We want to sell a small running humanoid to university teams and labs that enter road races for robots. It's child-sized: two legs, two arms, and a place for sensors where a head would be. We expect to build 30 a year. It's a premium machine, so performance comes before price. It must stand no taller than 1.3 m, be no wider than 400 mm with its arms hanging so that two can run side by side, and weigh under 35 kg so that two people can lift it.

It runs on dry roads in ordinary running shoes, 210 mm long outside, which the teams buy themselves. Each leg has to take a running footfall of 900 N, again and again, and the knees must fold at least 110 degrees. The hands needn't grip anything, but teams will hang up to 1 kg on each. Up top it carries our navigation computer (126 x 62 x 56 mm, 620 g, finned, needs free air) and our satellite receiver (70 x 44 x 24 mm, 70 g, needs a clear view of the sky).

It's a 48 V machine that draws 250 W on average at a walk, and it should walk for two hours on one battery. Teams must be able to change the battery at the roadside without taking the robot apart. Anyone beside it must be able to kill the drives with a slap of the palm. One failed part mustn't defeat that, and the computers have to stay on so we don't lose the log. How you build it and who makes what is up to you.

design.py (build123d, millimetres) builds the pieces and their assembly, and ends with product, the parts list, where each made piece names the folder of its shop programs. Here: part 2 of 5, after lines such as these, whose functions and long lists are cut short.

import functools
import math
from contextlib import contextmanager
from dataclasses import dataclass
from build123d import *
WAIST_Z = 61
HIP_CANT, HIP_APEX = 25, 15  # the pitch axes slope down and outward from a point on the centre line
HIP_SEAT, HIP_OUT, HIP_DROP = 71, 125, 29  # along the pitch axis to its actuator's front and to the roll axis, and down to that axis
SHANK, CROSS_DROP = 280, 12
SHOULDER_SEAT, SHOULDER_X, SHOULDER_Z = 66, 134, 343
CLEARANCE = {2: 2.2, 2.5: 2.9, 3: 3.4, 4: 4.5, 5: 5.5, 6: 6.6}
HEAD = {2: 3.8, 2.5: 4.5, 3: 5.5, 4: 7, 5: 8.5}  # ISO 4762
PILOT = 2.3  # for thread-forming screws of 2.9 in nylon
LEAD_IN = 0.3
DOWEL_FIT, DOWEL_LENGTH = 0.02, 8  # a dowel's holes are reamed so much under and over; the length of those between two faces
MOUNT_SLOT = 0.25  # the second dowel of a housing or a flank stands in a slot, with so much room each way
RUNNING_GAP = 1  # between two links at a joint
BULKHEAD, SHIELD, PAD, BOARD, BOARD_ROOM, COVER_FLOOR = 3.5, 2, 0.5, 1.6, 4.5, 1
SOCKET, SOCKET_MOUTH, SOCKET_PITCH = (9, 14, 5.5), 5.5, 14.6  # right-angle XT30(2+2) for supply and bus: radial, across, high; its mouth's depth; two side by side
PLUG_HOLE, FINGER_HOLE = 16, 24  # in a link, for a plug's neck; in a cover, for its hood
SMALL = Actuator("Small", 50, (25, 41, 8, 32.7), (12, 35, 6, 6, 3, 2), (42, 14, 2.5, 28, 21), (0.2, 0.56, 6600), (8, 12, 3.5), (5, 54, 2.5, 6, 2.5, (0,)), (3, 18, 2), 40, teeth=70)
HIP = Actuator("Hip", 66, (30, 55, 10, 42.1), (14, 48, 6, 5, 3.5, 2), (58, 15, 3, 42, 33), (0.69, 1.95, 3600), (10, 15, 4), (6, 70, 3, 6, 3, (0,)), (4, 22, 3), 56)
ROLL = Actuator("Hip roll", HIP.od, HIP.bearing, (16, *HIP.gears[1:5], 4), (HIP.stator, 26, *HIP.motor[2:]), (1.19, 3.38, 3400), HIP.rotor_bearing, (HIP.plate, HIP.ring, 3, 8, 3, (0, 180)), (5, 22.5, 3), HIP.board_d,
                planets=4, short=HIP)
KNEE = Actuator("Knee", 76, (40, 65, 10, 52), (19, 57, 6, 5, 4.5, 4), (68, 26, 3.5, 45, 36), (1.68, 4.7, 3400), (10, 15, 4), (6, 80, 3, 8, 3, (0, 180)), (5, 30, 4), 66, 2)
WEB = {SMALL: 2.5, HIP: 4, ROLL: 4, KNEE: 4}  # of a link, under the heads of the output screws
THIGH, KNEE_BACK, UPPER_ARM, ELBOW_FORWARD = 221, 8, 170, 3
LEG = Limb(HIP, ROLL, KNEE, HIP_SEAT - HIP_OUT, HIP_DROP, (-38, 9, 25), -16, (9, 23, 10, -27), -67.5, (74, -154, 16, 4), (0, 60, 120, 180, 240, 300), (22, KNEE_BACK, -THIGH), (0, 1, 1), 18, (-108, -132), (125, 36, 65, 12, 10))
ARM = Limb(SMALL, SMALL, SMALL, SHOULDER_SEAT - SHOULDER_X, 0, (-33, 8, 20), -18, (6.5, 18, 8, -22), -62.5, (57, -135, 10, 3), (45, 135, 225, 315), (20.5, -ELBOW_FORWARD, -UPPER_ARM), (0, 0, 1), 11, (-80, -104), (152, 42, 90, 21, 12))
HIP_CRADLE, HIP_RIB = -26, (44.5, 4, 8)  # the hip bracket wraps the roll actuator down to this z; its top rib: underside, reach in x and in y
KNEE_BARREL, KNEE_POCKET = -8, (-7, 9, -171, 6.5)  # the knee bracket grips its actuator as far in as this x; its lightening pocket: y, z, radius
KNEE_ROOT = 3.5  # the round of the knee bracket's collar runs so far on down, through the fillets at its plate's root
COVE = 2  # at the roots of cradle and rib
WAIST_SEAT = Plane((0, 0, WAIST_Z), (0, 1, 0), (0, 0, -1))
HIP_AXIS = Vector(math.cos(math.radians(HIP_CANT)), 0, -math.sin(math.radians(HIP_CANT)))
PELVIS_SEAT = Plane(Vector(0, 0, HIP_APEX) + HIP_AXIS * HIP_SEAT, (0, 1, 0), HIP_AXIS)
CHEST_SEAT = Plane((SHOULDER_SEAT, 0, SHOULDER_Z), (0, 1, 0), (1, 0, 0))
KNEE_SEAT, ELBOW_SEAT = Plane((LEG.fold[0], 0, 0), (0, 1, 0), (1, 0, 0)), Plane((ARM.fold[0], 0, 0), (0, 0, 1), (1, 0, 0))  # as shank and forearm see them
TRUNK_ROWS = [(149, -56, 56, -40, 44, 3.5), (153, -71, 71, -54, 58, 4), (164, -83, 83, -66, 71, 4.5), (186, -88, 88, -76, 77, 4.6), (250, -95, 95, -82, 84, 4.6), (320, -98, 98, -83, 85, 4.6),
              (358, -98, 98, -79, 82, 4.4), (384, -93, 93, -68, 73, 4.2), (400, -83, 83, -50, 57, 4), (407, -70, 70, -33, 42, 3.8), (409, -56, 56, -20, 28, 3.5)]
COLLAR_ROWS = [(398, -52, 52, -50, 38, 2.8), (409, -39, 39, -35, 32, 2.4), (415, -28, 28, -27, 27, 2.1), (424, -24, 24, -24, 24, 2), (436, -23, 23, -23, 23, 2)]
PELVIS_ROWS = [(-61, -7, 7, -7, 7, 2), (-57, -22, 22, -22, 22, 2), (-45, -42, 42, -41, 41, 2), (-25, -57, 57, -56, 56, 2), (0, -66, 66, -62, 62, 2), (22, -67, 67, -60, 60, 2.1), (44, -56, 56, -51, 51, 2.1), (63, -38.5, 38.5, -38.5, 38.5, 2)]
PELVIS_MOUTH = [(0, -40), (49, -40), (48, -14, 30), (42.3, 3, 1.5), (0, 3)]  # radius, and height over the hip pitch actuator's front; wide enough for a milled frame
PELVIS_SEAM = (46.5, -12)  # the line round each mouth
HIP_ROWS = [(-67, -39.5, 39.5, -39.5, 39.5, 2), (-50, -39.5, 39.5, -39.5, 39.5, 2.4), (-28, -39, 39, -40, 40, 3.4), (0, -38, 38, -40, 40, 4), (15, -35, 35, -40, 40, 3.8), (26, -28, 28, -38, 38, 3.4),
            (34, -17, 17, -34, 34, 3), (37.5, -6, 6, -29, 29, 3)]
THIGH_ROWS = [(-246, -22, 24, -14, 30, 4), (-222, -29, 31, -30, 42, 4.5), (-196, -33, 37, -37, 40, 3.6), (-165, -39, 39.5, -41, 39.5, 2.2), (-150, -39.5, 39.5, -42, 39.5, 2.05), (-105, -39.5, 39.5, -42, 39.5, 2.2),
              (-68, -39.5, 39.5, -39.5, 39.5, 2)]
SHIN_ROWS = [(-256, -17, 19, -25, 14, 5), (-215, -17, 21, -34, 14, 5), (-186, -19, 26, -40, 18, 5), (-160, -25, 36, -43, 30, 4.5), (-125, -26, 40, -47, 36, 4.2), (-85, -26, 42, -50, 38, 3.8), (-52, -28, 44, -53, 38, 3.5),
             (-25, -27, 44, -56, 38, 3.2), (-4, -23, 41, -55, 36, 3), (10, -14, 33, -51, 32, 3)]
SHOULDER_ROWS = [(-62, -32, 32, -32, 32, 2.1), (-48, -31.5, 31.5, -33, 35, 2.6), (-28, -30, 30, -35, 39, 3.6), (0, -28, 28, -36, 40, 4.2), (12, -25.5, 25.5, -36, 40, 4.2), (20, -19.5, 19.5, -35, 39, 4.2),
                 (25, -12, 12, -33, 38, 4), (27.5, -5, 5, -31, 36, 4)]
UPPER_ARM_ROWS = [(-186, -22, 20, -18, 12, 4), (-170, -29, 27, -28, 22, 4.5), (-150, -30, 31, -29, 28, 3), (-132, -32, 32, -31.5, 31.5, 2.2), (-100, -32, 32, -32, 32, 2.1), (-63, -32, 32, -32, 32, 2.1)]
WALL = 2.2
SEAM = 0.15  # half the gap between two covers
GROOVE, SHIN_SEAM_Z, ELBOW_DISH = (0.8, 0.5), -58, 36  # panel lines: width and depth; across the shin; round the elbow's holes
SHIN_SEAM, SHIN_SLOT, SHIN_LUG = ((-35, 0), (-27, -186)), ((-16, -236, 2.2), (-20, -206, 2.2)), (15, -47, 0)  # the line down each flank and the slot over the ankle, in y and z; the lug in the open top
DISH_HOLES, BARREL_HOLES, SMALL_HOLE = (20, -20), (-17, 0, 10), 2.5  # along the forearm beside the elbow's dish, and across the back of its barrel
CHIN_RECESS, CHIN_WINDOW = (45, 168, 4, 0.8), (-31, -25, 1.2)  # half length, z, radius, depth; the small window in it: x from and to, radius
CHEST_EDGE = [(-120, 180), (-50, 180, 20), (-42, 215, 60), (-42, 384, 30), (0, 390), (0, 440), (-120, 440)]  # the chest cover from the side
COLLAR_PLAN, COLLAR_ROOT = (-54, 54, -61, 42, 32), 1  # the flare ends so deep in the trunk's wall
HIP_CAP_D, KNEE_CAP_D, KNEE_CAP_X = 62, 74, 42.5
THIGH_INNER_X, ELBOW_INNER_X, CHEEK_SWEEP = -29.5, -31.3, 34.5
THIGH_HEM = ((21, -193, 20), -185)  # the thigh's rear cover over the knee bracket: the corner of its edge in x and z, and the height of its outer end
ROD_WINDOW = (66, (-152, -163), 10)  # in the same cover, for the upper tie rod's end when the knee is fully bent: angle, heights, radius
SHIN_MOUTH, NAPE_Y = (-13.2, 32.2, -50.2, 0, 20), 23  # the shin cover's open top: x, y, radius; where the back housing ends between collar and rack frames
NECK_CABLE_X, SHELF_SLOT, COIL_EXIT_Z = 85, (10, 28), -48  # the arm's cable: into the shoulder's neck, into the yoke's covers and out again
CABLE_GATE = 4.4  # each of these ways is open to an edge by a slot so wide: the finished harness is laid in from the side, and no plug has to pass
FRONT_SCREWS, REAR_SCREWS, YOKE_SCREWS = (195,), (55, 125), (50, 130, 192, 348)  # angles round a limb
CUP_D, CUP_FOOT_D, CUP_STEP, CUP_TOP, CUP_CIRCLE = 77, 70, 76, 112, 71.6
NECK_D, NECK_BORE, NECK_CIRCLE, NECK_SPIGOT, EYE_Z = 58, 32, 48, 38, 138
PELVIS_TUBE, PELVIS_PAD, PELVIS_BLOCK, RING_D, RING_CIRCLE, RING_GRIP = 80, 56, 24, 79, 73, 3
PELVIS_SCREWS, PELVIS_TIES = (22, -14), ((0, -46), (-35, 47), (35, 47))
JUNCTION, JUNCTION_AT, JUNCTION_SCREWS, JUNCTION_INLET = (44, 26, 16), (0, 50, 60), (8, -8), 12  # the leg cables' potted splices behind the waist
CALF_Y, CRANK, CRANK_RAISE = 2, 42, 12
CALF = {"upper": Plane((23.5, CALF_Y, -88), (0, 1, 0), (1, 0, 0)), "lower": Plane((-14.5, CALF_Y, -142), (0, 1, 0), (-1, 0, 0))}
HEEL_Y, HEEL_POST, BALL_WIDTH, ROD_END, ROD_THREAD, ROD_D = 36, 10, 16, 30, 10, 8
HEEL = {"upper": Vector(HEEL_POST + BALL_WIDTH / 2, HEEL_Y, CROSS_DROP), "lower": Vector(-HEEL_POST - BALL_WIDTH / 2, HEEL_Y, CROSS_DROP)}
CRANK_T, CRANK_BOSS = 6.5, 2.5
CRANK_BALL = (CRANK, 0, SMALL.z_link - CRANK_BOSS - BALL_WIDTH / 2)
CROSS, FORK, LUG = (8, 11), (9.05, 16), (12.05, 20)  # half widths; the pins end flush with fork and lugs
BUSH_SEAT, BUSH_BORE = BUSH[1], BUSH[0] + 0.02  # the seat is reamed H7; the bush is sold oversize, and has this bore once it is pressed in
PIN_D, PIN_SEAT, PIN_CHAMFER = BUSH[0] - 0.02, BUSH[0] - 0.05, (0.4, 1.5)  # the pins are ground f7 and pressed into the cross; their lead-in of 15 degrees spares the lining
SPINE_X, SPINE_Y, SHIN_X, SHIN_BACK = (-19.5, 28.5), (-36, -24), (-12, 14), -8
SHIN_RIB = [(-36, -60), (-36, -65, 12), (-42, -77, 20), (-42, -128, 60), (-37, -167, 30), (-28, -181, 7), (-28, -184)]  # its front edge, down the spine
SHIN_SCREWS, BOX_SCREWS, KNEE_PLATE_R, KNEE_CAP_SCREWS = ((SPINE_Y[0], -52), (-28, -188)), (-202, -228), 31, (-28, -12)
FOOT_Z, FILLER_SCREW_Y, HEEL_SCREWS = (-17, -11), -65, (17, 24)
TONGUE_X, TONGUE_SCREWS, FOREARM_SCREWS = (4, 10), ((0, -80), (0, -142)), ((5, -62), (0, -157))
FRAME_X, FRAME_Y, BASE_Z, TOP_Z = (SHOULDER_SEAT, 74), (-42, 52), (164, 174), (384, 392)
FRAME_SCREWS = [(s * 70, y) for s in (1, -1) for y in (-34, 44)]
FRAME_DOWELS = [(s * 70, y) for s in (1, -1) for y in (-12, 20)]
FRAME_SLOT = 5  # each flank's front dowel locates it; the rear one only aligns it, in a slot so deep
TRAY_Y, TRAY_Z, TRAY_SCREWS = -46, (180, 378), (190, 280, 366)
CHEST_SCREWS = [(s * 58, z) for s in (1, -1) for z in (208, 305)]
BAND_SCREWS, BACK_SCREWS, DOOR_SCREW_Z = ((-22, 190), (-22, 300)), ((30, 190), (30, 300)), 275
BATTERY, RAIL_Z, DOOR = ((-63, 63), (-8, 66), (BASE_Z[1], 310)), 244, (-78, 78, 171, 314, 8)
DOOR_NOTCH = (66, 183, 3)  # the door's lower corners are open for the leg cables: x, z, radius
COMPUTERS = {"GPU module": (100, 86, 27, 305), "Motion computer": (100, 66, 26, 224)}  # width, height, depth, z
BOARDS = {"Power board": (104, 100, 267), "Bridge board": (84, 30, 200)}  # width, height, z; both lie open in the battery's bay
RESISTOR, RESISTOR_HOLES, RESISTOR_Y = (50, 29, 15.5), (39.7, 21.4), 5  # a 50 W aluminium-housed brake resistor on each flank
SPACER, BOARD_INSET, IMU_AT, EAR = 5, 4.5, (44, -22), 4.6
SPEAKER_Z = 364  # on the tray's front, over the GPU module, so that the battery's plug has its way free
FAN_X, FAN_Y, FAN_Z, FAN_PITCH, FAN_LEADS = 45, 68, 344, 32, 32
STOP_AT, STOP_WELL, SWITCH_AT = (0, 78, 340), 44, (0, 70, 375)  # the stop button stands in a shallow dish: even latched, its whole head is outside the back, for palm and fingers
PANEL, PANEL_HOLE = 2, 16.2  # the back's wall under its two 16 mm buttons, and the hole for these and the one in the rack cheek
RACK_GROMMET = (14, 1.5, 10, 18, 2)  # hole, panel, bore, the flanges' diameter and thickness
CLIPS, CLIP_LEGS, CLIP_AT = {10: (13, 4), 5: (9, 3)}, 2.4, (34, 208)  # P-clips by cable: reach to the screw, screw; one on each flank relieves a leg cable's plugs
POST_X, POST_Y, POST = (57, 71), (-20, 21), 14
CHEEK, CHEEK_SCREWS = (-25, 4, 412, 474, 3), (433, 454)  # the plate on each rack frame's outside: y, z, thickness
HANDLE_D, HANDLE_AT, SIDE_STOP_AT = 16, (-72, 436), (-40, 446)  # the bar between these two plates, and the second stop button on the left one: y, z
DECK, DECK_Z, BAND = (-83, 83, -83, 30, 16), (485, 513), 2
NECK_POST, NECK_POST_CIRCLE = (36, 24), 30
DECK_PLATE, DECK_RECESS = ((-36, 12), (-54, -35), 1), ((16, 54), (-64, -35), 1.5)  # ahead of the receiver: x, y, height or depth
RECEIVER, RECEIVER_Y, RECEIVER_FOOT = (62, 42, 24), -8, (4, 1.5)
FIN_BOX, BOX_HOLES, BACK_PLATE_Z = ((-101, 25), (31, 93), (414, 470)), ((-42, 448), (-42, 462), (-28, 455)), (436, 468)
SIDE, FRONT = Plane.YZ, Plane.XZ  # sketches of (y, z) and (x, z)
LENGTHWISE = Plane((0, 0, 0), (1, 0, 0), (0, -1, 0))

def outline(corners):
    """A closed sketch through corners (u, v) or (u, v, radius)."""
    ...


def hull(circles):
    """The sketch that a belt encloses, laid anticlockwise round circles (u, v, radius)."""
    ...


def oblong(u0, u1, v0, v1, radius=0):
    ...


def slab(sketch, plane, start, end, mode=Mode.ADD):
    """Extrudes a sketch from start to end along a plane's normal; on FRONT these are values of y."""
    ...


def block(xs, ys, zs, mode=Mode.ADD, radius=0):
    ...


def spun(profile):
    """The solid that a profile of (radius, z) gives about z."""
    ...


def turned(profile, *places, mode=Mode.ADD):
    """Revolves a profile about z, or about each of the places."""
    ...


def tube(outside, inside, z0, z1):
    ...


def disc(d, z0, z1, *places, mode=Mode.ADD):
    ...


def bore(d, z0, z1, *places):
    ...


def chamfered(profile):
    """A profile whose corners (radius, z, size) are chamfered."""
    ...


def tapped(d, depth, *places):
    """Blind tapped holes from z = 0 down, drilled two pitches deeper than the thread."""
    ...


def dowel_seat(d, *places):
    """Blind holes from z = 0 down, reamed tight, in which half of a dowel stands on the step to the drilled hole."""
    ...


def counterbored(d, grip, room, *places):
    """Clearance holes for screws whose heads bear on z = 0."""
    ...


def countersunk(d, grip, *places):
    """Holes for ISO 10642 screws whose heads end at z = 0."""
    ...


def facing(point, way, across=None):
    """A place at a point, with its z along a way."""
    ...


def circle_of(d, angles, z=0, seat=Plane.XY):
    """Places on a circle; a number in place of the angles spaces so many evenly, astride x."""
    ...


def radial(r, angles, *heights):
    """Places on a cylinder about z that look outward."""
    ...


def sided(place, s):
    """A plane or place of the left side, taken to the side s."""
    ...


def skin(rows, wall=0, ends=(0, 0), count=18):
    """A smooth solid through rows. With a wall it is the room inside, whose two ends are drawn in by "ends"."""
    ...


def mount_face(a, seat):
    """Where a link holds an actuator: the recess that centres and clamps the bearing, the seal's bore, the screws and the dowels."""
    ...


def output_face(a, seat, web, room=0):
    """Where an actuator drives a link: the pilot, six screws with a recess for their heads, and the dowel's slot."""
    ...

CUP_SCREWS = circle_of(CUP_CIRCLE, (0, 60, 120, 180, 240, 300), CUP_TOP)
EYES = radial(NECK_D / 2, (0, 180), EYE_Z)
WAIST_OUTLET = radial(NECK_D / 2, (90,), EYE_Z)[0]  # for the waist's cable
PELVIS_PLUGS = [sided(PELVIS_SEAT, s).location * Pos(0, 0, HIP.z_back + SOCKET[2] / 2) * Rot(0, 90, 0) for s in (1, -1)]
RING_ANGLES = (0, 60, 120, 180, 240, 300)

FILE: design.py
def make_waist_hub():
    inside, roof = HIP.od / 2 + 0.1, WAIST_Z - HIP.z_back + 0.5
    with BuildPart() as part:
        turned(chamfered([(inside, CUP_TOP, 0.5), (CUP_D / 2, CUP_TOP, 0.5), (CUP_D / 2, CUP_TOP + 7.5), (NECK_D / 2, CUP_TOP + 15), (NECK_D / 2, BASE_Z[0]), (NECK_SPIGOT / 2 - 0.02, BASE_Z[0]),
                          (NECK_SPIGOT / 2 - 0.02, BASE_Z[0] + 2, 0.5), (NECK_BORE / 2, BASE_Z[0] + 2), (NECK_BORE / 2, roof), (inside, roof)]))
        counterbored(3, 7.5, 8, *[place * Pos(0, 0, 7.5) for place in CUP_SCREWS])
        tapped(4, 8, *circle_of(NECK_CIRCLE, 6, BASE_Z[0]))
        tapped(4, 9, *EYES)
        bore(12, -16, 0, WAIST_OUTLET)
        block((-PLUG_HOLE / 2, PLUG_HOLE / 2), (25, 45), (CUP_TOP, roof), Mode.SUBTRACT)  # the way to the actuator's socket
    return part.part


def make_pelvis_frame():
    """Two canted tubes for the hip pitch actuators under the waist's pad"""
    r, pad = PELVIS_TUBE / 2, WAIST_Z - HIP.z_link
    corner = lambda across: (PELVIS_BLOCK * HIP_AXIS.X - across * HIP_AXIS.Z, HIP_APEX + PELVIS_BLOCK * HIP_AXIS.Z + across * HIP_AXIS.X)
    (x0, z0), (x1, z1) = corner(-r), corner(r)
    seats = [sided(PELVIS_SEAT, s) for s in (1, -1)]
    with BuildPart() as part:
        slab(outline([(0, HIP_APEX - r / HIP_AXIS.X, 10), (x0, z0), (x1, z1), (-x1, z1), (-x0, z0)]), FRONT, -r, r)
        for s in (1, -1):
            block((-50, 50), sorted((s * 30, s * 50)), (29, pad), Mode.SUBTRACT)
        disc(RING_D, PELVIS_BLOCK - HIP_SEAT, 0, *[seat.location for seat in seats])
        disc(PELVIS_PAD, z1, pad)
        inside = HIP.od / 2 + 0.05
        turned([(0, HIP.z_back - 0.3), (inside, HIP.z_back - 0.3), (inside, -0.5), (inside + 0.5, 0), (0, 0)], *[seat.location for seat in seats], mode=Mode.SUBTRACT)
        output_face(HIP, WAIST_SEAT, 9, 90)
        tapped(3, 6.5, *[place for seat in seats for place in circle_of(RING_CIRCLE, RING_ANGLES, 0, seat)])
        tapped(3, 6.5, *[facing((0, r, z), (0, 1, 0)) for z in PELVIS_SCREWS])
        bore(PLUG_HOLE, 20, r, *PELVIS_PLUGS)
    return part.part


def make_hip_ring():
    """Clamps a hip pitch bearing, and so holds the leg: it has its full thickness out to the rim, and all screw heads are sunk. The inner screws are tightened to 1.3 N m."""
    with BuildPart() as part:
        turned(chamfered([(0, 0), (RING_D / 2, 0, LEAD_IN), (RING_D / 2, HIP.plate, 0.5), (0, HIP.plate)]))
        mount_face(HIP, Plane.XY)
        for angle in RING_ANGLES:  # a scallop for each outer screw's head
            slab(Rot(0, 0, angle) * hull([(RING_CIRCLE / 2, 0, 3), (RING_D, 0, 3)]), Plane.XY, RING_GRIP, HIP.plate, Mode.SUBTRACT)
        bore(CLEARANCE[3], 0, RING_GRIP, *circle_of(RING_CIRCLE, RING_ANGLES))
    return part.part


# ================================================================ what legs and arms have alike
NECK_BUSH = facing((NECK_CABLE_X - SHOULDER_X, 0, 17), (0, 0, 1), (0, 1, 0))


def root_edges(part, axis, at):
    """The inside corners in which walls rise from the floor that lies at a value of an axis."""
    floor = part.faces().filter_by(axis).filter_by_position(axis, at - 0.01, at + 0.01).sort_by(SortBy.AREA)[-1]
    walls = [face for face in part.faces() if (face.center() - floor.center()).dot(floor.normal_at()) > 0.1]
    return [edge for edge in floor.edges() if any(face.distance_to(edge @ 0.5 + floor.normal_at()) < 1e-4 for face in walls)]


def pitch_faces(limb):
    """A pitch bracket takes the pitch output round a corner to the roll actuator."""
    a = limb.size
    mount_face(limb.roll_size, limb.roll_seat)
    output_face(a, limb.pitch, WEB[a], limb.bracket[0] - limb.pitch_x - a.z_face - WEB[a] + 5)
    bore(3, 0, a.plate, limb.shroud_seat.location * Pos(limb.tab_r, 0))


@functools.cache
def make_left_hip_bracket():
    (face, thick, r), (under, reach_x, reach_y) = LEG.bracket, HIP_RIB
    front, inner, top, cradle = LEG.roll_y - HIP.plate, face - thick, HIP_DROP + r, HIP.ring / 2 + 1
    with BuildPart() as part:
        slab(outline([(inner, 0), (-36, HIP_CRADLE), (-28, HIP_CRADLE), (-28, 0), (1 - cradle, 0), (face, 14), (face, under, 4.5), (reach_x, under), (reach_x, top), (inner, top)]), FRONT, front, r)
        bore(2 * cradle, -50, 0, LEG.roll.location)
        slab(hull([(0, 0, HIP.ring / 2), (reach_x + 5, top, 0), (inner, top, 0), (inner, 0, 0), (-36, HIP_CRADLE, 0)]), FRONT, front, LEG.roll_y)
        fillet(root_edges(part, Axis.Y, LEG.roll_y), COVE)
        slab(outline([(front, -50), (-13, -50), (-13, HIP_CRADLE), (r, 14, r), (r, top, r), (front, top)]), SIDE, inner, 50, Mode.INTERSECT)
        slab(outline([(face, 40), (face, reach_y, 8), (reach_x, LEG.roll_y + 4), (20, LEG.roll_y + 4), (20, 40)]), Plane.XY, HIP_DROP, top, Mode.SUBTRACT)
        slab(hull([(face + 1, 35, 2.7), (face + 9, 34, 2.7)]), FRONT, front, front + 1.5, Mode.SUBTRACT)  # the oval pocket in its front
        pitch_faces(LEG)
    return part.part


@functools.cache
def make_left_shoulder_bracket():
    face, thick, r = ARM.bracket
    front, inner = ARM.roll_y - SMALL.plate, face - thick
    with BuildPart() as part:
        slab(outline([(front, -r), (r, -r, r), (r, r, r), (front, r)]), SIDE, inner, face)
        disc(2 * r - 2, SMALL.z_link, inner - ARM.pitch_x, ARM.pitch.location)  # the neck through the trunk's side
        turned([(0, -10), (4.5, -10), (4.5, 0), (6.5, 0), (6.5, 3), (0, 3)], NECK_BUSH, mode=Mode.SUBTRACT)  # the arm's cable goes in here
        block((NECK_BUSH.position.X, face), (-CABLE_GATE / 2, CABLE_GATE / 2), (0, r), Mode.SUBTRACT)  # it is laid in through this slot
        slab(hull([(0, 0, SMALL.ring / 2), (inner, r, 0), (inner, -r, 0)]), FRONT, front, ARM.roll_y)
        pitch_faces(ARM)
    return part.part


def yoke_profiles(limb, grow=0):
    """The yoke from the side, and its upright from the front."""
    a, (thick, half, base, toe) = limb.size, limb.yoke
    back, bottom, waist = limb.roll_y - a.z_link, limb.yoke_bottom - grow, -a.ring / 2 - 5
    heel = -(a.circle + HEAD[a.screw]) / 2 - 2.5
    rear = [(60, bottom), (60, 60)] if grow else [(60, bottom), (60, bottom + base), (heel, bottom + base, 3.2), (back, waist, 20), (back, 60)]
    return (outline([(toe - grow, bottom), *rear, (back - thick - grow, 60), (back - thick - grow, waist + 8, 20)]),
            outline([(half + grow, bottom), (half + grow, half + grow, half + grow), (-half - grow, half + grow, half + grow), (-half - grow, bottom)]))


def yoke(limb):
    """Joins the roll output to the twist output."""
    a, (side_view, upright) = limb.size, yoke_profiles(limb)
    with BuildPart() as part:
        slab(upright, FRONT, -50, 0)
        disc(2 * limb.sleeve_r, limb.yoke_bottom, limb.yoke_bottom + limb.yoke[2])
        slab(side_view, SIDE, -50, 50, Mode.INTERSECT)
        output_face(limb.roll_size, limb.roll, WEB[limb.roll_size], limb.roll_size.screw + 1)
        output_face(a, limb.twist, limb.yoke[2] - 1)
        tapped(3, 5, *radial(limb.sleeve_r, YOKE_SCREWS, limb.yoke_screw_z))
    return part.part


def cover_places(limb, r, front):
    return radial(r, FRONT_SCREWS, *limb.cover_screws) if front else radial(r, REAR_SCREWS, limb.cover_screws[0])


def plug_hole(limb):
    return radial(0, (90,), limb.twist.origin.Z + limb.size.z_back + SOCKET[2] / 2)[0]


def sleeve(limb):
    """The tube of thigh or upper arm, round the twist actuator."""
    a, r, top = limb.size, limb.sleeve_r, limb.seam - RUNNING_GAP / 2
    inside, bottom = a.od / 2 + 0.1, limb.sleeve[1]
    with BuildPart() as part:
        turned(chamfered([(0, top), (r, top, 0.5), (r, bottom, LEAD_IN), (inside, bottom, 0.5), (inside, top - a.plate), (0, top - a.plate)]))
        mount_face(a, limb.twist)
        countersunk(limb.sleeve[3], 6, *radial(r - 0.3, limb.plug_angles, limb.plug_screw_z))
        bore(3, -6, 1, *cover_places(limb, r, False), *[sided(place, s).location for place in cover_places(limb, r, True) for s in (1, -1)])
        bore(PLUG_HOLE, 10, r, plug_hole(limb))
    return part.part


def fold_plate(limb, grow=0):
    (_, y, z), half, r = limb.fold, limb.neck + grow, limb.fold_size.ring / 2 + grow
    if limb is ARM:
        return Pos(y, z) * Face(Wire.make_circle(r)) + oblong(-half, half, z, limb.base_z + 1)
    top, eye = limb.base_z, hull([(y, z, r), (half, limb.base_z, 0), (-half, limb.base_z, 0)])
    front, back = ((corner.X, corner.Y) for corner in eye.vertices().sort_by(Axis.Y)[:2].sort_by(Axis.X))
    return eye + outline([front, back, (half, top, 6.5), (half + 6, top), (half + 6, top + 1), (-half - 6, top + 1), (-half - 6, top), (-half, top, 6.5)])


def fold_bracket(limb):
    """Plugs into the sleeve and holds the knee or elbow actuator."""
    a, bottom, x = limb.size, limb.sleeve[1], limb.fold[0]
    plug, top, way = a.od / 2 + 0.08, limb.sleeve[1] + limb.sleeve[2], x - 6 if limb is ARM else 0  # the elbow's cable passes through
    with BuildPart() as part:
        turned(chamfered([(plug - 9, top), (plug, top, 0.5), (plug, bottom), (limb.sleeve_r, bottom), (limb.sleeve_r, limb.base_z), (way, limb.base_z), (way, bottom), (plug - 9, bottom)]))
        if limb is ARM:  # flats for the forearm's cheek and the elbow's plug
            for xs in ((x + a.plate, 50), (-50, -plug - 0.2)):
                block(xs, (-50, 50), (limb.base_z, bottom), Mode.SUBTRACT)
        slab(fold_plate(limb), SIDE, KNEE_BARREL if limb is LEG else x, x + limb.fold_size.plate)
        if limb is LEG:
            r, mouth = KNEE.od / 2 + 0.03, KNEE_BARREL - x
            turned([(0, mouth), (r + 0.5, mouth), (r, mouth + 0.5), (r, 0), (0, 0)], limb.hinge.location, mode=Mode.SUBTRACT)
            slab(hull([(y, *KNEE_POCKET[2:]) for y in KNEE_POCKET[:2]]), SIDE, KNEE_BARREL, x, Mode.SUBTRACT)
            turned(tube(2 * limb.sleeve[0], limb.sleeve[0], limb.base_z - KNEE_ROOT, bottom), mode=Mode.SUBTRACT)
        mount_face(limb.fold_size, limb.hinge)
        bore(limb.sleeve[3], -11, 0, *radial(plug, limb.plug_angles, limb.plug_screw_z))
    return part.part


# ================================================================ shank, ankle, foot
FILLER_PLACES = [facing((k * 18, FILLER_SCREW_Y, FOOT_Z[0] + 3), (0, 0, -1)) for k in (1, 0, -1)]
HEEL_PLACES = [facing((s * HEEL_SCREWS[0], HEEL_SCREWS[1], FOOT_Z[0] + 3), (0, 0, -1)) for s in (1, -1)]
THIGH_CLIP, SHANK_CLIP = facing((-8, 41, -164), (0, 1, 0), (0, 0, -1)), facing((-4, 0, -48), (0, 1, 0), (0, 0, -1))  # they grip the cable on both sides of the knee


def knee_plate(grow=0):
    flank = outline([(0, 0), (SPINE_Y[0] - grow, -40), (SPINE_Y[0] - grow, -61), (grow, -61), (grow, -45 - grow, 12), (21 + grow, -22 - grow)])
    return (hull([(0, 0, KNEE_PLATE_R + grow), (SPINE_Y[0], -40, grow), (-1, -45, grow)]) + flank).face()


def knee_cap_places(r):
    return [KNEE_SEAT.location * place for place in radial(r, KNEE_CAP_SCREWS, KNEE.z_link + 5.5)]


@functools.cache
def make_left_shank():
    front, back = SPINE_Y
    plate = KNEE_SEAT.origin.X + KNEE.z_link
    bridge = [(front, -40), (-18, -40), (-8, -43, 20), (0, -43), (0, -61)]
    shin = outline([(-28, -168), (-28, -200, 60), (-15, -256), (-10, -272, 20), (-10, -SHANK - 10, 10), (10, -SHANK - 10, 10), (10, -270, 20), (SHIN_BACK, -244, 10), (SHIN_BACK, -169), (back, -169)])
    with BuildPart() as part:
        slab(shin, SIDE, -FORK[1], FORK[1])
        for xs in ((-20, SHIN_X[0]), (SHIN_X[1], 20)):
            block(xs, (-50, 50), (-258, -160), Mode.SUBTRACT)
        slab(oblong(-FORK[0], FORK[0], -SHANK - 20, -SHANK + 17, 4), FRONT, -40, 40, Mode.SUBTRACT)
        slab(outline([*bridge, (back, -61, 6.5), (back, -169, 6.5), (SHIN_BACK, -169), (SHIN_BACK, -173), (-28, -173), (front, -135)]), SIDE, *SPINE_X)
        slab(outline([*SHIN_RIB, (back - 2, SHIN_RIB[-1][1]), (back - 2, SHIN_RIB[0][1])]), SIDE, *SHIN_X)
        slab(outline([*bridge, (front, -61)]), SIDE, SPINE_X[1], plate)
        slab(knee_plate(), SIDE, plate, plate + 10)
        slab(outline([(-2, -50), (0, -50), (0, -61, 6.5), (6.5, -61), (12, -63), (-2, -63)]), SIDE, CALF["upper"].origin.X, SPINE_X[1])
        for seat in CALF.values():
            z, xs = seat.origin.Z, sorted((seat.origin.X, seat.origin.X + seat.z_dir.X * SMALL.plate))
            slab(outline([(back - 2, z - 27), (CALF_Y + 27, z - 27, 27), (CALF_Y + 27, z + 27, 27), (back - 2, z + 27)]), SIDE, *xs)
            mount_face(SMALL, seat)
        output_face(KNEE, KNEE_SEAT, WEB[KNEE], 6)
        bore(BUSH_SEAT, -20, 20, facing((0, 0, -SHANK), (1, 0, 0)))
        tapped(3, 7, SHANK_CLIP * Pos(CLIPS[5][0], 0))
        counterbored(3, 8, 30, *[facing((2, y + 8, z), (0, 1, 0)) for y, z in SHIN_SCREWS])
        tapped(3, 6.5, *[facing((0, SHIN_BACK, z), (0, 1, 0)) for z in BOX_SCREWS])
        tapped(3, 5.5, *knee_cap_places(KNEE_PLATE_R))
    return part.part


def make_ankle_crank():
    with BuildPart() as part:
        slab(hull([(0, 0, 23), (CRANK, 0, 7)]), Plane.XY, SMALL.z_link, SMALL.z_link + CRANK_T)
        disc(12, SMALL.z_link - CRANK_BOSS, SMALL.z_link, Pos(CRANK, 0))
        output_face(SMALL, Plane.XY, WEB[SMALL], 4)
        bore(6, 0, 20, Pos(CRANK, 0))
    return part.part


def crank_place(level, s, angle):
    """A crank in the shank's frame, with its pin raised by an angle."""
    seat = sided(CALF[level], s)
    return seat.location * Rot(0, 0, angle * seat.z_dir.X)


def rod_span(level):
    return round(((crank_place(level, 1, CRANK_RAISE) * Pos(CRANK_BALL)).position - HEEL[level] + Vector(0, 0, SHANK + CROSS_DROP)).length)


def tie_rod(level):
    half, thread = rod_span(level) / 2 - ROD_END + ROD_THREAD, ROD_THREAD + 7
    with BuildPart() as part:
        turned(chamfered([(0, -half), (3, -half, 0.7), (3, thread - half), (ROD_D / 2, thread - half, LEAD_IN), (ROD_D / 2, half - thread, LEAD_IN), (3, half - thread), (3, half, 0.7), (0, half)]))
    return part.part

def make_ankle_cross():
    x, y = CROSS
    with BuildPart() as part:
        slab(outline([(-x, -CROSS_DROP - x, x), (x, -CROSS_DROP - x, x), (x, x, 1), (-x, x, 1)]), FRONT, -y, y)
        bore(PIN_SEAT, -20, 20, facing((0, 0, 0), (1, 0, 0)), facing((0, 0, -CROSS_DROP), (0, 1, 0)))
        mouths = [facing(at, way) for s in (1, -1) for at, way in (((s * x, 0, 0), (s, 0, 0)), ((0, s * y, -CROSS_DROP), (0, s, 0)))]
        turned([(0, -0.5), (PIN_SEAT / 2, -0.5), (PIN_SEAT / 2 + 0.5, 0), (0, 0)], *mouths, mode=Mode.SUBTRACT)  # lead-ins
    return part.part


def ankle_pin(length):
    r, (step, lead) = PIN_D / 2, PIN_CHAMFER
    with BuildPart() as part:
        turned([(0, 0), (r - step, 0), (r, lead), (r, length - lead), (r - step, length), (0, length)])
    return part.part


def make_foot():
    bottom, top = FOOT_Z
    with BuildPart() as part:
        slab(hull([(0, 26, 24), (-19, -62, 9), (19, -62, 9)]), Plane.XY, bottom, top)
        for s in (1, -1):
            slab(outline([(-9, top), (9, top), (9, 9, 9), (-9, 9, 9)]), FRONT, *sorted((s * LUG[0], s * LUG[1])))
        slab(outline([(HEEL_Y - 7, top), (HEEL_Y + 7, top), (HEEL_Y + 7, CROSS_DROP + 7, 7), (HEEL_Y - 7, CROSS_DROP + 7, 7)]), SIDE, -HEEL_POST, HEEL_POST)
        bore(BUSH_SEAT, -LUG[1], LUG[1], facing((0, 0, 0), (0, 1, 0)))
        bore(CLEARANCE[6], LUG[1], HEEL_Y + 7, facing((0, 0, 0), (0, 1, 0)))  # a drift reaches the pin through this
        bore(6, -HEEL_POST, HEEL_POST, facing((0, HEEL_Y, CROSS_DROP), (1, 0, 0)))
        counterbored(3, 3, 3, *FILLER_PLACES, *HEEL_PLACES)
    return part.part


def forearm_plate(grow=0):
    return hull([(0, 0, 18.5 + grow), (-1, -31, 3 + grow), (8, -40, 3 + grow), (15, -40, 3 + grow)])


def forearm_tongue(grow=0):
    return hull([(12.5, -38, 6.5 + grow), *[(y, z, 6 + grow) for y, z in TONGUE_SCREWS]])


@functools.cache
def make_left_forearm_bracket():
    x = ELBOW_SEAT.origin.X + SMALL.z_link
    with BuildPart() as part:
        slab(forearm_plate(), SIDE, x, x + 4.5)
        slab((forearm_plate() & forearm_tongue()).face(), SIDE, TONGUE_X[1], x)
        slab(forearm_tongue(), SIDE, *TONGUE_X)
        output_face(SMALL, ELBOW_SEAT, WEB[SMALL], 4)
        bore(CLEARANCE[3], *TONGUE_X, *[facing((0, y, z), (1, 0, 0)) for y, z in TONGUE_SCREWS])
        bore(3, *TONGUE_X, facing((0, *FOREARM_SCREWS[0]), (1, 0, 0)))
    return part.part


# ================================================================ trunk frame and rack
NECK_SCREWS = circle_of(NECK_CIRCLE, 6, BASE_Z[0] + 4)
IMU_SCREWS = [Pos(IMU_AT[0] + s * 14, IMU_AT[1], BASE_Z[1]) for s in (1, -1)]
POST_FEET = [facing((s * 61.5, y, TOP_Z[0]), (0, 0, -1)) for s in (1, -1) for y in POST_Y]
NECK_FEET = [place * Rot(180, 0, 0) for place in circle_of(NECK_POST_CIRCLE, 4, TOP_Z[0])]
FLANK_DOWELS = [facing((x, y, z), (0, 0, way)) for x, y in FRAME_DOWELS[:2] for z, way in ((BASE_Z[1], -1), (TOP_Z[0], 1))]
RESISTOR_SEAT = Plane((FRAME_X[1], RESISTOR_Y, RAIL_Z), (0, 1, 0), (1, 0, 0))
RESISTOR_FEET = [Pos(k * RESISTOR_HOLES[0] / 2, k * RESISTOR_HOLES[1] / 2) for k in (1, -1)]
CHEEK_PLACES = [facing((POST_X[1], POST_Y[0], z), (1, 0, 0)) for z in CHEEK_SCREWS]
HANDLE_END = facing((POST_X[1], *HANDLE_AT), (1, 0, 0))
SIDE_STOP_SEAT = facing((POST_X[1] + CHEEK[4], *SIDE_STOP_AT), (1, 0, 0), (0, 1, 0))
BACK_PLATE_Y = POST_Y[1] + POST / 2
BACK_PLATE_SCREWS = [(s * sum(POST_X) / 2, z) for s in (1, -1) for z in (BACK_PLATE_Z[0] + 7, BACK_PLATE_Z[1] - 7)]


def corners_of(width, height, z, inset):
    return [(i * (width / 2 - inset), z + k * (height / 2 - inset)) for i in (1, -1) for k in (1, -1)]


def flank_slots(z0, z1):
    for x, y in FRAME_DOWELS[1::2]:
        slab(hull([(x, y + k * MOUNT_SLOT, (3 + DOWEL_FIT) / 2) for k in (-1, 1)]), Plane.XY, z0, z1, Mode.SUBTRACT)


def make_trunk_base():
    with BuildPart() as part:
        block((-FRAME_X[1], FRAME_X[1]), FRAME_Y, BASE_Z, radius=5)
        r = NECK_SPIGOT / 2
        turned([(0, BASE_Z[0]), (r + LEAD_IN, BASE_Z[0]), (r, BASE_Z[0] + LEAD_IN), (r, BASE_Z[1]), (0, BASE_Z[1])], mode=Mode.SUBTRACT)
        counterbored(4, 5, 7, *NECK_SCREWS)
        bore(CLEARANCE[4], *BASE_Z, *[Pos(x, y) for x, y in FRAME_SCREWS])
        bore(3 + DOWEL_FIT, *BASE_Z, *[Pos(at) for at in FRAME_DOWELS[::2]])
        flank_slots(BASE_Z[1] - FRAME_SLOT, BASE_Z[1])
        tapped(3, 6, *IMU_SCREWS)
    return part.part


def make_trunk_top():
    with BuildPart() as part:
        block((-FRAME_X[1], FRAME_X[1]), FRAME_Y, TOP_Z, radius=5)
        bore(NECK_POST[1], *TOP_Z)
        for s in (1, -1):
            block((s * 26, s * 50), (-24, 34), TOP_Z, Mode.SUBTRACT, 7)
        bore(CLEARANCE[4], *TOP_Z, *[Pos(x, y) for x, y in FRAME_SCREWS])
        bore(3 + DOWEL_FIT, *TOP_Z, *[Pos(at) for at in FRAME_DOWELS[::2]])
        flank_slots(TOP_Z[0], TOP_Z[0] + FRAME_SLOT)
        bore(CLEARANCE[4], -8, 0, *POST_FEET)
        bore(CLEARANCE[3], -8, 0, *NECK_FEET)
        bore(3, -8, 0, *COLLAR_PLACES)
    return part.part


@functools.cache
def make_left_trunk_side():
    inner, outer = FRAME_X
    middle = (inner + outer) / 2
    with BuildPart() as part:
        block(FRAME_X, FRAME_Y, (BASE_Z[1], TOP_Z[0]))
        for window in ((-30, 20, 199, 227), (-26, 36, 261, 290)):
            slab(oblong(*window, 8), SIDE, inner, outer, Mode.SUBTRACT)
        dowel_seat(3, *FLANK_DOWELS)
        bore(3, inner - outer, 0, *[RESISTOR_SEAT.location * Pos(at) for at in corners_of(*RESISTOR_HOLES, 0, 0)])
        slab(hull([(0, RAIL_Z, 4.2), (70, RAIL_Z, 4.2)]), SIDE, inner, inner + 3, Mode.SUBTRACT)  # the battery's rail
        bore(SMALL.ring + 2, SMALL.plate, 10, CHEST_SEAT.location)
        mount_face(SMALL, CHEST_SEAT)
        tapped(4, 10, *[facing((x, y, z), (0, 0, way)) for x, y in FRAME_SCREWS[:2] for z, way in ((BASE_Z[1], -1), (TOP_Z[0], 1))])
        tapped(3, 7.5, *[facing((middle, FRAME_Y[0], z), (0, -1, 0)) for z in TRAY_SCREWS], facing((middle, FRAME_Y[1], DOOR_SCREW_Z), (0, 1, 0)))
        bore(3, inner, outer, *[facing((0, y, z), (1, 0, 0)) for y, z in BAND_SCREWS + BACK_SCREWS])
        bore(4, inner, outer, facing((0, CLIP_AT[0], CLIP_AT[1] + CLIPS[10][0]), (1, 0, 0)))
    return part.part


def make_tray():
    """Drawn flat: x across the trunk, y up it."""
    thick = FRAME_Y[0] - TRAY_Y
    through = [(s * sum(FRAME_X) / 2, z) for s in (1, -1) for z in TRAY_SCREWS] + CHEST_SCREWS + [at for w, h, _, z in COMPUTERS.values() for at in corners_of(w, h, z, 4)]
    with BuildPart() as part:
        block((0.3 - FRAME_X[1], FRAME_X[1] - 0.3), TRAY_Z, (0, thick), radius=5)
        block((-28, 28), (228, 317), (0, thick), Mode.SUBTRACT, 6)
        for s in (1, -1):  # ways for the computers' cables and their air
            block((s * 53, s * 65), (218, 296), (0, thick), Mode.SUBTRACT, 5)
        bore(CLEARANCE[3], 0, thick, *[Pos(at) for at in through])
        bore(3, 0, thick, *[Pos(at) for w, h, z in BOARDS.values() for at in corners_of(w, h, z, BOARD_INSET)], Pos(24, SPEAKER_Z), Pos(-24, SPEAKER_Z))
    return part.part


@functools.cache
def make_left_rack_frame():
    """Two posts and a slotted web."""
    (front, rear), middle = POST_Y, sum(POST_Y) / 2
    with BuildPart() as part:
        block(POST_X, (front - POST / 2, rear + POST / 2), (TOP_Z[1], DECK_Z[0]))
        slab(oblong(front + POST / 2, rear - POST / 2, 414, 500, 5), SIDE, POST_X[0] + 6, POST_X[1], Mode.SUBTRACT)
        slab(hull([(middle, 428, 4.5), (middle, 466, 4.5)]), SIDE, *POST_X, Mode.SUBTRACT)
        tapped(4, 10, *[Pos(sum(POST_X) / 2, y, DECK_Z[0]) for y in POST_Y], *[place * Pos(0, 0, -8) for place in POST_FEET[:2]])
        tapped(3, 7, *[facing((x, BACK_PLATE_Y, z), (0, 1, 0)) for x, z in BACK_PLATE_SCREWS[:2]])
        tapped(4, 9.5, *CHEEK_PLACES)
    return part.part


def make_rack_cheek():
    """Drawn flat: x backward, y up the trunk. It reaches forward to the handle."""
    y0, y1, z0, z1, thick = CHEEK
    with BuildPart() as part:
        slab(hull([(*HANDLE_AT, 10), (y0 + 3, z0 + 3, 3), (y1 - 3, z0 + 3, 3), (y1 - 3, z1 - 3, 3), (y0 + 3, z1 - 3, 3)]), Plane.XY, 0, thick)
        bore(CLEARANCE[4], 0, thick, *[Pos(POST_Y[0], z) for z in CHEEK_SCREWS], Pos(*HANDLE_AT))
    return part.part


def make_stop_cheek():
    """The left cheek, which also holds the second stop button"""
    with BuildPart() as part:
        add(make_rack_cheek())
        bore(PANEL_HOLE, 0, CHEEK[4], Pos(*SIDE_STOP_AT))
    return part.part


def make_handle():
    r, end = HANDLE_D / 2, POST_X[1]
    with BuildPart() as part:
        turned(chamfered([(0, -end), (r, -end, 1), (r, end, 1), (0, end)]))
        tapped(4, 9.5, Pos(0, 0, end), Pos(0, 0, -end) * Rot(180, 0, 0))
    return part.part


def make_rack_plate():
    """Drawn flat: x across the trunk, y up it."""
    with BuildPart() as part:
        block((-POST_X[1], POST_X[1]), BACK_PLATE_Z, (0, 3), radius=3)
        countersunk(3, 4, *[facing((x, z, 0.1), (0, 0, -1)) for x, z in BACK_PLATE_SCREWS])
        bore(CLEARANCE[3], 0, 3, *[Pos(at) for at in BOX_HOLES])
    return part.part


def make_neck_post():
    outside, inside = NECK_POST
    with BuildPart() as part:
        turned(chamfered([(inside / 2, TOP_Z[1], 0.5), (outside / 2, TOP_Z[1], 0.5), (outside / 2, DECK_Z[0] + 5, 1), (inside / 2, DECK_Z[0] + 5, 0.5)]))
        slab(hull([(0, 455, 8), (0, 474, 8)]), FRONT, -20, 0, Mode.SUBTRACT)
        bore(4.2, -8, 0, *radial(outside / 2, (240, 300), 441))
        tapped(3, 10, *[place * Pos(0, 0, -8) for place in NECK_FEET])
    return part.part


# ================================================================ covers
def pads(d, length, *places):
    """Bosses that stand on places and run out into a cover's wall."""
    return [place * spun(tube(d, 0, 0, length)) for place in places]


def prism(sketch, plane, start, end):
    return Solid.extrude(plane.offset(start) * sketch, plane.z_dir * (end - start))


def piece_of(shell, sketch, plane, mode=Mode.INTERSECT):
    """One cover, cut from the shell that it shares with others."""
    with BuildPart() as part:
        add(shell)
        slab(sketch, plane, -600, 600, mode)
    return part.part


def half(shell, front, limb=None):
    """The front or rear half; on a limb the seam steps over to the knee's or elbow's axis."""
    way = -1 if front else 1
    seam = [(0, 100), (0, limb.base_z), (limb.fold[1], limb.fold[2] + limb.fold_size.od / 2 - 4), (limb.fold[1], -300)] if limb else [(0, 100), (0, -300)]
    return piece_of(shell, outline([*[(y + way * SEAM, z) for y, z in seam], (way * 120, -300), (way * 120, 100)]), SIDE)


def side_screws(spots):
    return [facing((s * FRAME_X[1], y, z), (s, 0, 0)) for s in (1, -1) for y, z in spots]


CHEST_PLACES = [facing((x, TRAY_Y, z), (0, -1, 0)) for x, z in CHEST_SCREWS]
DOOR_PLACES = [facing((s * sum(FRAME_X) / 2, FRAME_Y[1], DOOR_SCREW_Z), (0, 1, 0)) for s in (1, -1)]
FAN_SEATS = [facing((s * FAN_X, FAN_Y, FAN_Z), (0, -1, 0), (-1, 0, 0)) for s in (1, -1)]  # they blow outward
FAN_PLACES = [seat * Pos(k * FAN_PITCH / 2, k * FAN_PITCH / 2) * Rot(180, 0, 0) for seat in FAN_SEATS for k in (1, -1)]
STOP_SEAT, SWITCH_SEAT = (facing(at, (0, 1, 0), (1, 0, 0)) for at in (STOP_AT, SWITCH_AT))
COLLAR_PLACES = [Pos(s * 16, 33, TOP_Z[1]) for s in (1, -1)]
LEG_OUTLETS, RACK_OUTLET = [facing((s * 72, 60, 168), (0, 0, -1)) for s in (1, -1)], facing((-89, 26, 386), (-15, 0, 8))
OUTLET = [(0, -14), (8, -14), (5.5, 0, 40), (8, 14), (0, 14)]  # flared both ways, so that a leg cable slides on smooth nylon


@functools.cache
def trunk_shell():
    bosses = pads(9, 45, *CHEST_PLACES, *DOOR_PLACES, *side_screws(BAND_SCREWS + BACK_SCREWS), *COLLAR_PLACES) + pads(7, 30, *FAN_PLACES)
    bosses += pads(STOP_WELL + 4.4, 35, STOP_SEAT * Pos(0, 0, -PANEL)) + pads(26, 20, SWITCH_SEAT * Pos(0, 0, -PANEL))
    bosses += pads(12, 30, *[facing((s * 40, BATTERY[1][1], RAIL_Z), (0, 1, 0)) for s in (1, -1)])  # they hold the battery home
    bosses += pads(RACK_GROMMET[3] + 6, 20, RACK_OUTLET * Pos(0, 0, -RACK_GROMMET[1]))
    bosses += pads(73, 20, *[sided(CHEST_SEAT, s).offset(24).location for s in (1, -1)])  # the dishes round the shoulders
    with BuildPart() as part:
        add(skin(TRUNK_ROWS, count=32))
        add(skin(TRUNK_ROWS, 2.5, (2.5, 2.5), 32).cut(*bosses), mode=Mode.SUBTRACT)
        bore(NECK_D + 1, 140, 160)
        for s in (1, -1):
            turned([(0, 15), (20, 15), (20, 26), (33, 26), (35, 34), (0, 34)], sided(CHEST_SEAT, s).location, mode=Mode.SUBTRACT)
            block((s * (POST_X[0] - 4), s * (POST_X[1] + 0.5)), (POST_Y[0] - POST / 2 - 0.5, POST_Y[1] + POST / 2 + 0.5), (390, 420), Mode.SUBTRACT)
        counterbored(3, 3, 30, *[place * Pos(0, 0, 3) for place in side_screws(BAND_SCREWS + BACK_SCREWS) + DOOR_PLACES])
    return part.part


def collar_plan(grow):
    x0, x1, y0, y1, r = COLLAR_PLAN
    return oblong(x0 - grow, x1 + grow, y0 - grow, y1 + grow, r + grow)


def door_plan(grow):
    x0, x1, z0, z1, r = DOOR
    return oblong(x0 - grow, x1 + grow, z0 - grow, z1 + grow, r + grow)


def make_chest_cover():
    with BuildPart() as part:
        add(piece_of(trunk_shell(), Pos(-SEAM, SEAM) * outline(CHEST_EDGE), SIDE))
        slab(collar_plan(SEAM), Plane.XY, 372, 450, Mode.SUBTRACT)
        bore(PILOT, 0, 11, *CHEST_PLACES)
    return part.part


def make_side_band():
    """The dark flanks and the chin under the chest cover, with the air inlets."""
    reach, z, r, depth = CHIN_RECESS
    with BuildPart() as part:
        add(piece_of(trunk_shell(), oblong(-110, -SEAM, 100, 400), SIDE))
        slab(Pos(SEAM, -SEAM) * outline(CHEST_EDGE), SIDE, -120, 120, Mode.SUBTRACT)
        for s in (1, -1):
            for y in (-60, -53, -46, -39):
                slab(hull([(s * 8, y, 2.4), (s * 54, y + 2, 2.4)]), Plane.XY, 140, 170, Mode.SUBTRACT)
        add(prism(hull([(s * reach, z, r) for s in (1, -1)]), FRONT, 50, 80).cut(skin(TRUNK_ROWS, depth, count=32)), mode=Mode.SUBTRACT)
        slab(hull([(x, z, CHIN_WINDOW[2]) for x in CHIN_WINDOW[:2]]), FRONT, -80, -50, Mode.SUBTRACT)
    return part.part


def make_back_housing():
    with BuildPart() as part:
        add(piece_of(trunk_shell(), oblong(SEAM, 120, 100, 450), SIDE))
        slab(collar_plan(SEAM), Plane.XY, 385, 450, Mode.SUBTRACT)
        block((-POST_X[0], POST_X[0]), (0, NAPE_Y), (400, 420), Mode.SUBTRACT)
        slab(door_plan(SEAM), FRONT, 40, 100, Mode.SUBTRACT)
        add([prism(hull([(-reach, v, 2.7), (reach, v, 2.7)]), Plane(seat), -30, 0) for seat in FAN_SEATS for v, reach in ((-14, 8), (-7, 14), (0, 16), (7, 14), (14, 8))], mode=Mode.SUBTRACT)
        bore(PILOT, 0, 7, *FAN_PLACES)
        turned([(0, -5), (PANEL_HOLE / 2, -5), (PANEL_HOLE / 2, 0), (11, 0), (11, 16), (0, 16)], STOP_SEAT, SWITCH_SEAT, mode=Mode.SUBTRACT)
        bore(STOP_WELL, 0, 40, STOP_SEAT)
        turned(OUTLET, *LEG_OUTLETS, mode=Mode.SUBTRACT)
        bore(RACK_GROMMET[0], -5, 0, RACK_OUTLET)
        bore(RACK_GROMMET[3] + 2, 0, 10, RACK_OUTLET)
    return part.part


def make_battery_door():
    with BuildPart() as part:
        add(trunk_shell())
        slab(door_plan(-SEAM), FRONT, 40, 100, Mode.INTERSECT)
        for s in (1, -1):
            slab(oblong(*sorted((s * DOOR_NOTCH[0], s * 100)), 150, *DOOR_NOTCH[1:]), FRONT, 40, 100, Mode.SUBTRACT)
    return part.part


def make_collar():
    with BuildPart() as part:
        add(trunk_shell())
        slab(collar_plan(-SEAM), Plane.XY, 372, 450, Mode.INTERSECT)
        add(skin(COLLAR_ROWS, count=12).cut(skin(TRUNK_ROWS, COLLAR_ROOT, (COLLAR_ROOT, COLLAR_ROOT), 32)))
        turned([(0, 390), (24, 390), (24, 408), (NECK_POST[0] / 2 + 0.3, 418), (NECK_POST[0] / 2 + 0.3, 440), (0, 440)], mode=Mode.SUBTRACT)
        counterbored(3, 3, 30, *[place * Pos(0, 0, 3) for place in COLLAR_PLACES])
    return part.part


DECK_PLACES = [Pos(s * sum(POST_X) / 2, y, DECK_Z[0]) for s in (1, -1) for y in POST_Y]
RECEIVER_PLACES = [facing((s * 26, RECEIVER_Y - 12, DECK_Z[1] - 3), (0, 0, -1)) for s in (1, -1)]


def make_deck():
    (x0, x1, y0, y1, r), (bottom, top) = DECK, DECK_Z
    with BuildPart() as part:
        block((x0, x1), (y0, y1), DECK_Z, radius=r)
        fillet(part.edges().group_by(Axis.Z)[-1], 2)
        block((x0 + 3, x1 - 3), (y0 + 3, y1 - 3), (bottom, top - 3), Mode.SUBTRACT, r - 3)
        for x in (-42, 42):  # ribs
            block((x - 1, x + 1), (y0 + 1, y1 - 1), (top - 16, top - 2))
        block((x0 + 1, x1 - 1), (-46, -44), (top - 16, top - 2))
        block(*DECK_PLATE[:2], (top, top + DECK_PLATE[2]), radius=3)
        block(*DECK_RECESS[:2], (top - DECK_RECESS[2], top), Mode.SUBTRACT, 3)
        disc(13, 0, top - bottom - 1, *DECK_PLACES)
        disc(NECK_POST[0] + 6, bottom, top - 1)
        bore(NECK_POST[0] + 0.4, bottom, bottom + 6)
        bore(NECK_POST[1], bottom, top - 3)
        bore(10, bottom, top)
        counterbored(4, 4, 30, *[place * Pos(0, 0, 4) for place in DECK_PLACES])
        bore(CLEARANCE[3], -3, 0, *RECEIVER_PLACES)
    return part.part


PELVIS_PLACES = [facing((0, PELVIS_TUBE / 2, z), (0, 1, 0)) for z in PELVIS_SCREWS]
JUNCTION_SEAT = facing(JUNCTION_AT, (0, 1, 0), (-1, 0, 0))
JUNCTION_PLACES = [JUNCTION_SEAT * Pos(0, v) for v in JUNCTION_SCREWS]
PELVIS_TIE_PLACES = [facing((x, 4, z), (0, 1, 0)) for x, z in PELVIS_TIES]


@functools.cache
def pelvis_shell():
    seats = [sided(PELVIS_SEAT, s).location for s in (1, -1)]
    mouths = [seat * spun([(0, -36), (45.5, -36), (45.5, -15), (RING_D / 2 + 0.4, 0), (RING_D / 2 + 0.4, 12), (0, 12)]) for seat in seats]
    room = skin(PELVIS_ROWS, 2.5, (2.5, -0.5)).fuse(*mouths).cut(*pads(9, 140, *[place * Pos(0, 0, -70) for place in PELVIS_TIE_PLACES]), *pads(9, 40, *PELVIS_PLACES))
    with BuildPart() as part:
        add(skin(PELVIS_ROWS))
        turned(PELVIS_MOUTH, *seats)
        slab(outline([(40, 40), (JUNCTION_AT[1], 40), (JUNCTION_AT[1], 73, 1), (40, 73, 1)]), SIDE, -14, 14)  # the junction's seat
        add(room, mode=Mode.SUBTRACT)
        turned(tube(99, 2 * PELVIS_SEAM[0], PELVIS_SEAM[1], PELVIS_SEAM[1] + GROOVE[0]), *seats, mode=Mode.SUBTRACT)
        bore(PILOT, -11, 0, *JUNCTION_PLACES)
        counterbored(3, 3, 40, *[place * Pos(0, 0, 3) for place in PELVIS_PLACES])
        counterbored(3, 4, 70, *PELVIS_TIE_PLACES)
        bore(PILOT, -15, 0, *PELVIS_TIE_PLACES)
        bore(FINGER_HOLE, 44, 80, *PELVIS_PLUGS)
    return part.part


def make_pelvis_front_cover():
    return piece_of(pelvis_shell(), oblong(-100, 0, -100, 100), SIDE)


def make_pelvis_rear_cover():
    return piece_of(pelvis_shell(), oblong(0, 100, -100, 100), SIDE)


def shroud(limb):
    """The sleeve over a roll actuator; at the hip it has an eye to tie the cable to."""
    a, (_, length, angle, width, inset) = limb.size, limb.shroud
    with BuildPart() as part:
        turned(chamfered([(0, 0), (a.ring / 2 + 0.5, 0, 1), (a.ring / 2 + 0.5, -length, 1), (0, -length)]))
        slab(hull([(a.od / 2 - 4, 0, 7), (limb.tab_r, 0, 4)]), Plane.XY, -3, 0)
        if limb is LEG:
            slab(hull([(a.od / 2 - 8, 0, 14), (limb.tab_r + 6, 0, 8)]), Plane.XY, 4 - length, 8 - length)
            slab(hull([(limb.tab_r, 0, 3.5), (limb.tab_r + 5, 0, 5)]), Plane.XY, 4 - length, 8 - length, Mode.SUBTRACT)
        panel = lambda grow: prism(oblong(-width - grow, width + grow, inset - length - grow, grow - inset, 4 + grow), SIDE, -40, 40)  # the outline of a panel
        add(spun(tube(a.ring + 4, a.ring + 1 - 2 * GROOVE[1], -length, 0)) & panel(GROOVE[0]).cut(panel(0)).rotate(Axis.Z, angle), mode=Mode.SUBTRACT)
        bore(a.od + 0.5, -length, 0)
        bore(CLEARANCE[3], -3, 0, Pos(limb.tab_r, 0))
    return part.part


@functools.cache
def yoke_shell(limb):
    a, rows = limb.size, HIP_ROWS if limb is LEG else SHOULDER_ROWS
    front, shelf = limb.roll_y - a.plate - 0.5, -a.ring / 2 - 2.5
    rear = 70 if limb is LEG else limb.roll_y - a.z_back + 0.5  # the shoulder has a second cheek
    notch = lambda grow: prism(outline([(front - grow, shelf - grow, (5 if limb is LEG else 2) + grow), (rear + grow, shelf - grow, 2), (rear + grow, 60), (front - grow, 60)]), SIDE, -60, 60)
    side_view, upright = yoke_profiles(limb, 0.4)
    with BuildPart() as part:
        add(skin(rows))
        if limb is LEG:  # the domed cap over the roll output, in its groove
            bore(HIP_CAP_D + 1.6, 33.5, 50, LENGTHWISE.location)
            turned([(0, 30), (HIP_CAP_D / 2, 30), (HIP_CAP_D / 2, 38, 2.5), (13, 41.5, 100), (0, 41.5)], LENGTHWISE.location)
            bore(ROLL.recess, ROLL.z_face, ROLL.z_face + WEB[ROLL] + ROLL.screw + 1, limb.roll.location)  # room for the output screws' heads
        add(notch(0), mode=Mode.SUBTRACT)
        add(skin(rows, WALL, (-1, WALL)).cut(prism(oblong(-60, 60, shelf - 2, 60), SIDE, -60, 60), *pads(9, 10, *radial(limb.sleeve_r, YOKE_SCREWS, limb.yoke_screw_z))), mode=Mode.SUBTRACT)
        add(prism(side_view, SIDE, -60, 60) & prism(upright, FRONT, 0, 60), mode=Mode.SUBTRACT)
        bore(a.ring + 3, a.z_back, a.plate + 0.5, limb.roll.location)
        if limb is ARM:  # the cable's slack for roll and twist lies coiled under the shelf
            slab(hull([(s * SHELF_SLOT[0], SHELF_SLOT[1], 3.2) for s in (-1, 1)]), Plane.XY, shelf - 3, shelf + 3, Mode.SUBTRACT)
            bore(8, 20, 50, *radial(0, (90,), COIL_EXIT_Z))
            for ys, zs in (((0, SHELF_SLOT[1]), (shelf - 3, shelf + 1)), ((20, 50), (limb.seam - 1, COIL_EXIT_Z))):
                block((-CABLE_GATE / 2, CABLE_GATE / 2), ys, zs, Mode.SUBTRACT)  # the rear cover comes off the cable through these
        countersunk(3, 5, *radial(limb.cover_screw_r, YOKE_SCREWS, limb.yoke_screw_z))
    return part.part

@functools.cache
def limb_shell(limb):
    """Thigh or upper arm, with the barrel round its knee or elbow."""
    a, (rows, inner) = limb.fold_size, (THIGH_ROWS, THIGH_INNER_X) if limb is LEG else (UPPER_ARM_ROWS, ELBOW_INNER_X)
    seat, inner = limb.hinge.location, inner - limb.fold[0]
    screws = lambda r: cover_places(limb, r, True) + cover_places(limb, r, False)
    bosses = pads(9, 10, *screws(limb.sleeve_r))
    if limb is LEG:  # the floor of the recess round the knee's motor
        bosses += pads(a.ring + 6 + 2 * WALL, 20, seat * Pos(0, 0, inner + WALL - 20))
    with BuildPart() as part:
        add(skin(rows))
        disc(a.ring, inner, 0, seat)
        add(skin(rows, WALL, (WALL, -1)).cut(*bosses), mode=Mode.SUBTRACT)
        if limb is LEG:  # the seat of the knee cable's clip
            disc(10, -11, 0, THIGH_CLIP * Pos(CLIPS[5][0], 0))
        turned([(0, inner - 20), (a.ring / 2 + 3, inner - 20), (a.ring / 2 + 3, inner), (a.od / 2 + 0.25, inner), (a.od / 2 + 0.25, -0.3), (a.ring / 2 + 0.5, -0.3), (a.ring / 2 + 0.5, 30), (0, 30)], seat, mode=Mode.SUBTRACT)
        if limb is LEG:
            near, far, (corner, end) = KNEE_BARREL - 0.3, limb.fold[0] + a.plate + 0.5, THIGH_HEM
            slab(fold_plate(limb, 0.4), SIDE, near, far, Mode.SUBTRACT)
            slab(outline([(near, -THIGH), (near, corner[1]), corner, (far, end), (far, -THIGH)]), FRONT, 20, 60, Mode.SUBTRACT)
            block((near, limb.fold[0]), (-60, 60), (-300, 12 - THIGH), Mode.SUBTRACT)
            bore(a.ring + 6, a.plate + 0.5, 30, seat)
            bore(PILOT, -11, 0, THIGH_CLIP * Pos(CLIPS[5][0], 0))
            angle, heights, radius = ROD_WINDOW
            slab(hull([(-z, 0, radius) for z in heights]), Plane(radial(0, (angle,), 0)[0]), 30, 60, Mode.SUBTRACT)
        else:
            bore(2 * CHEEK_SWEEP, a.plate, 30, seat)
            bore(limb.sleeve[0] + 0.6, limb.base_z - 0.3, limb.plug_screw_z)
            slab(oblong(20, 34.5, -7.5, 7.5, 2), limb.hinge, -70, a.z_board - BOARD + 0.5, Mode.SUBTRACT)  # the elbow's plug
            bore(SMALL_HOLE, -a.ring / 2 - 1, -a.od / 2, *[Pos(x, *limb.fold[1:]) * Rot(-8, 0, 0) for x in BARREL_HOLES])
        countersunk(3, 5, *screws(limb.cover_screw_r))
        bore(FINGER_HOLE, 10, 60, plug_hole(limb))
    return part.part


@functools.cache
def make_left_shin_cover():
    places = [facing((2, y, z), (0, -1, 0)) for y, z in SHIN_SCREWS]
    with BuildPart() as part:
        add(skin(SHIN_ROWS, count=22))
        add(skin(SHIN_ROWS, WALL, (-1, -1), 22).cut(*pads(8, 30, *places), Pos(SHIN_LUG) * prism(oblong(-5, 5, -12, 3, 2), Plane.XY, 0, WALL)), mode=Mode.SUBTRACT)
        slab(oblong(*SHIN_MOUTH), Plane.XY.offset(SHIN_ROWS[-1][0]), -4, 1, Mode.SUBTRACT)
        bore(SMALL_HOLE, 0, WALL, Pos(SHIN_LUG))
        slab(outline([(-70, -260), (-2, -260), (SHIN_BACK - 1, -244), (SHIN_BACK - 1, -70), (4, -58, 6), (4, -4), (-41, -4), (-45, 14), (-70, 14)]), SIDE, -60, 60, Mode.INTERSECT)
        turned([(0, -70), (42, -70), (42, KNEE.z_link + 3), (KNEE_CAP_D / 2 + 0.5, KNEE.z_link + 3), (KNEE_CAP_D / 2 + 0.5, 40), (0, 40)], KNEE_SEAT.location, mode=Mode.SUBTRACT)
        bore(SMALL.od + 2, -70, 70, *[seat.location for seat in CALF.values()])
        bore(PILOT, 0, 9, *places)
        lines = oblong(-70, 20, SHIN_SEAM_Z, SHIN_SEAM_Z + GROOVE[0]) + hull([(*end, GROOVE[0] / 2) for end in SHIN_SEAM])
        add(prism(lines.face(), SIDE, -60, 60).cut(skin(SHIN_ROWS, GROOVE[1], count=22)), mode=Mode.SUBTRACT)
        slab(hull(list(SHIN_SLOT)), SIDE, 10, 30, Mode.SUBTRACT)
    return part.part
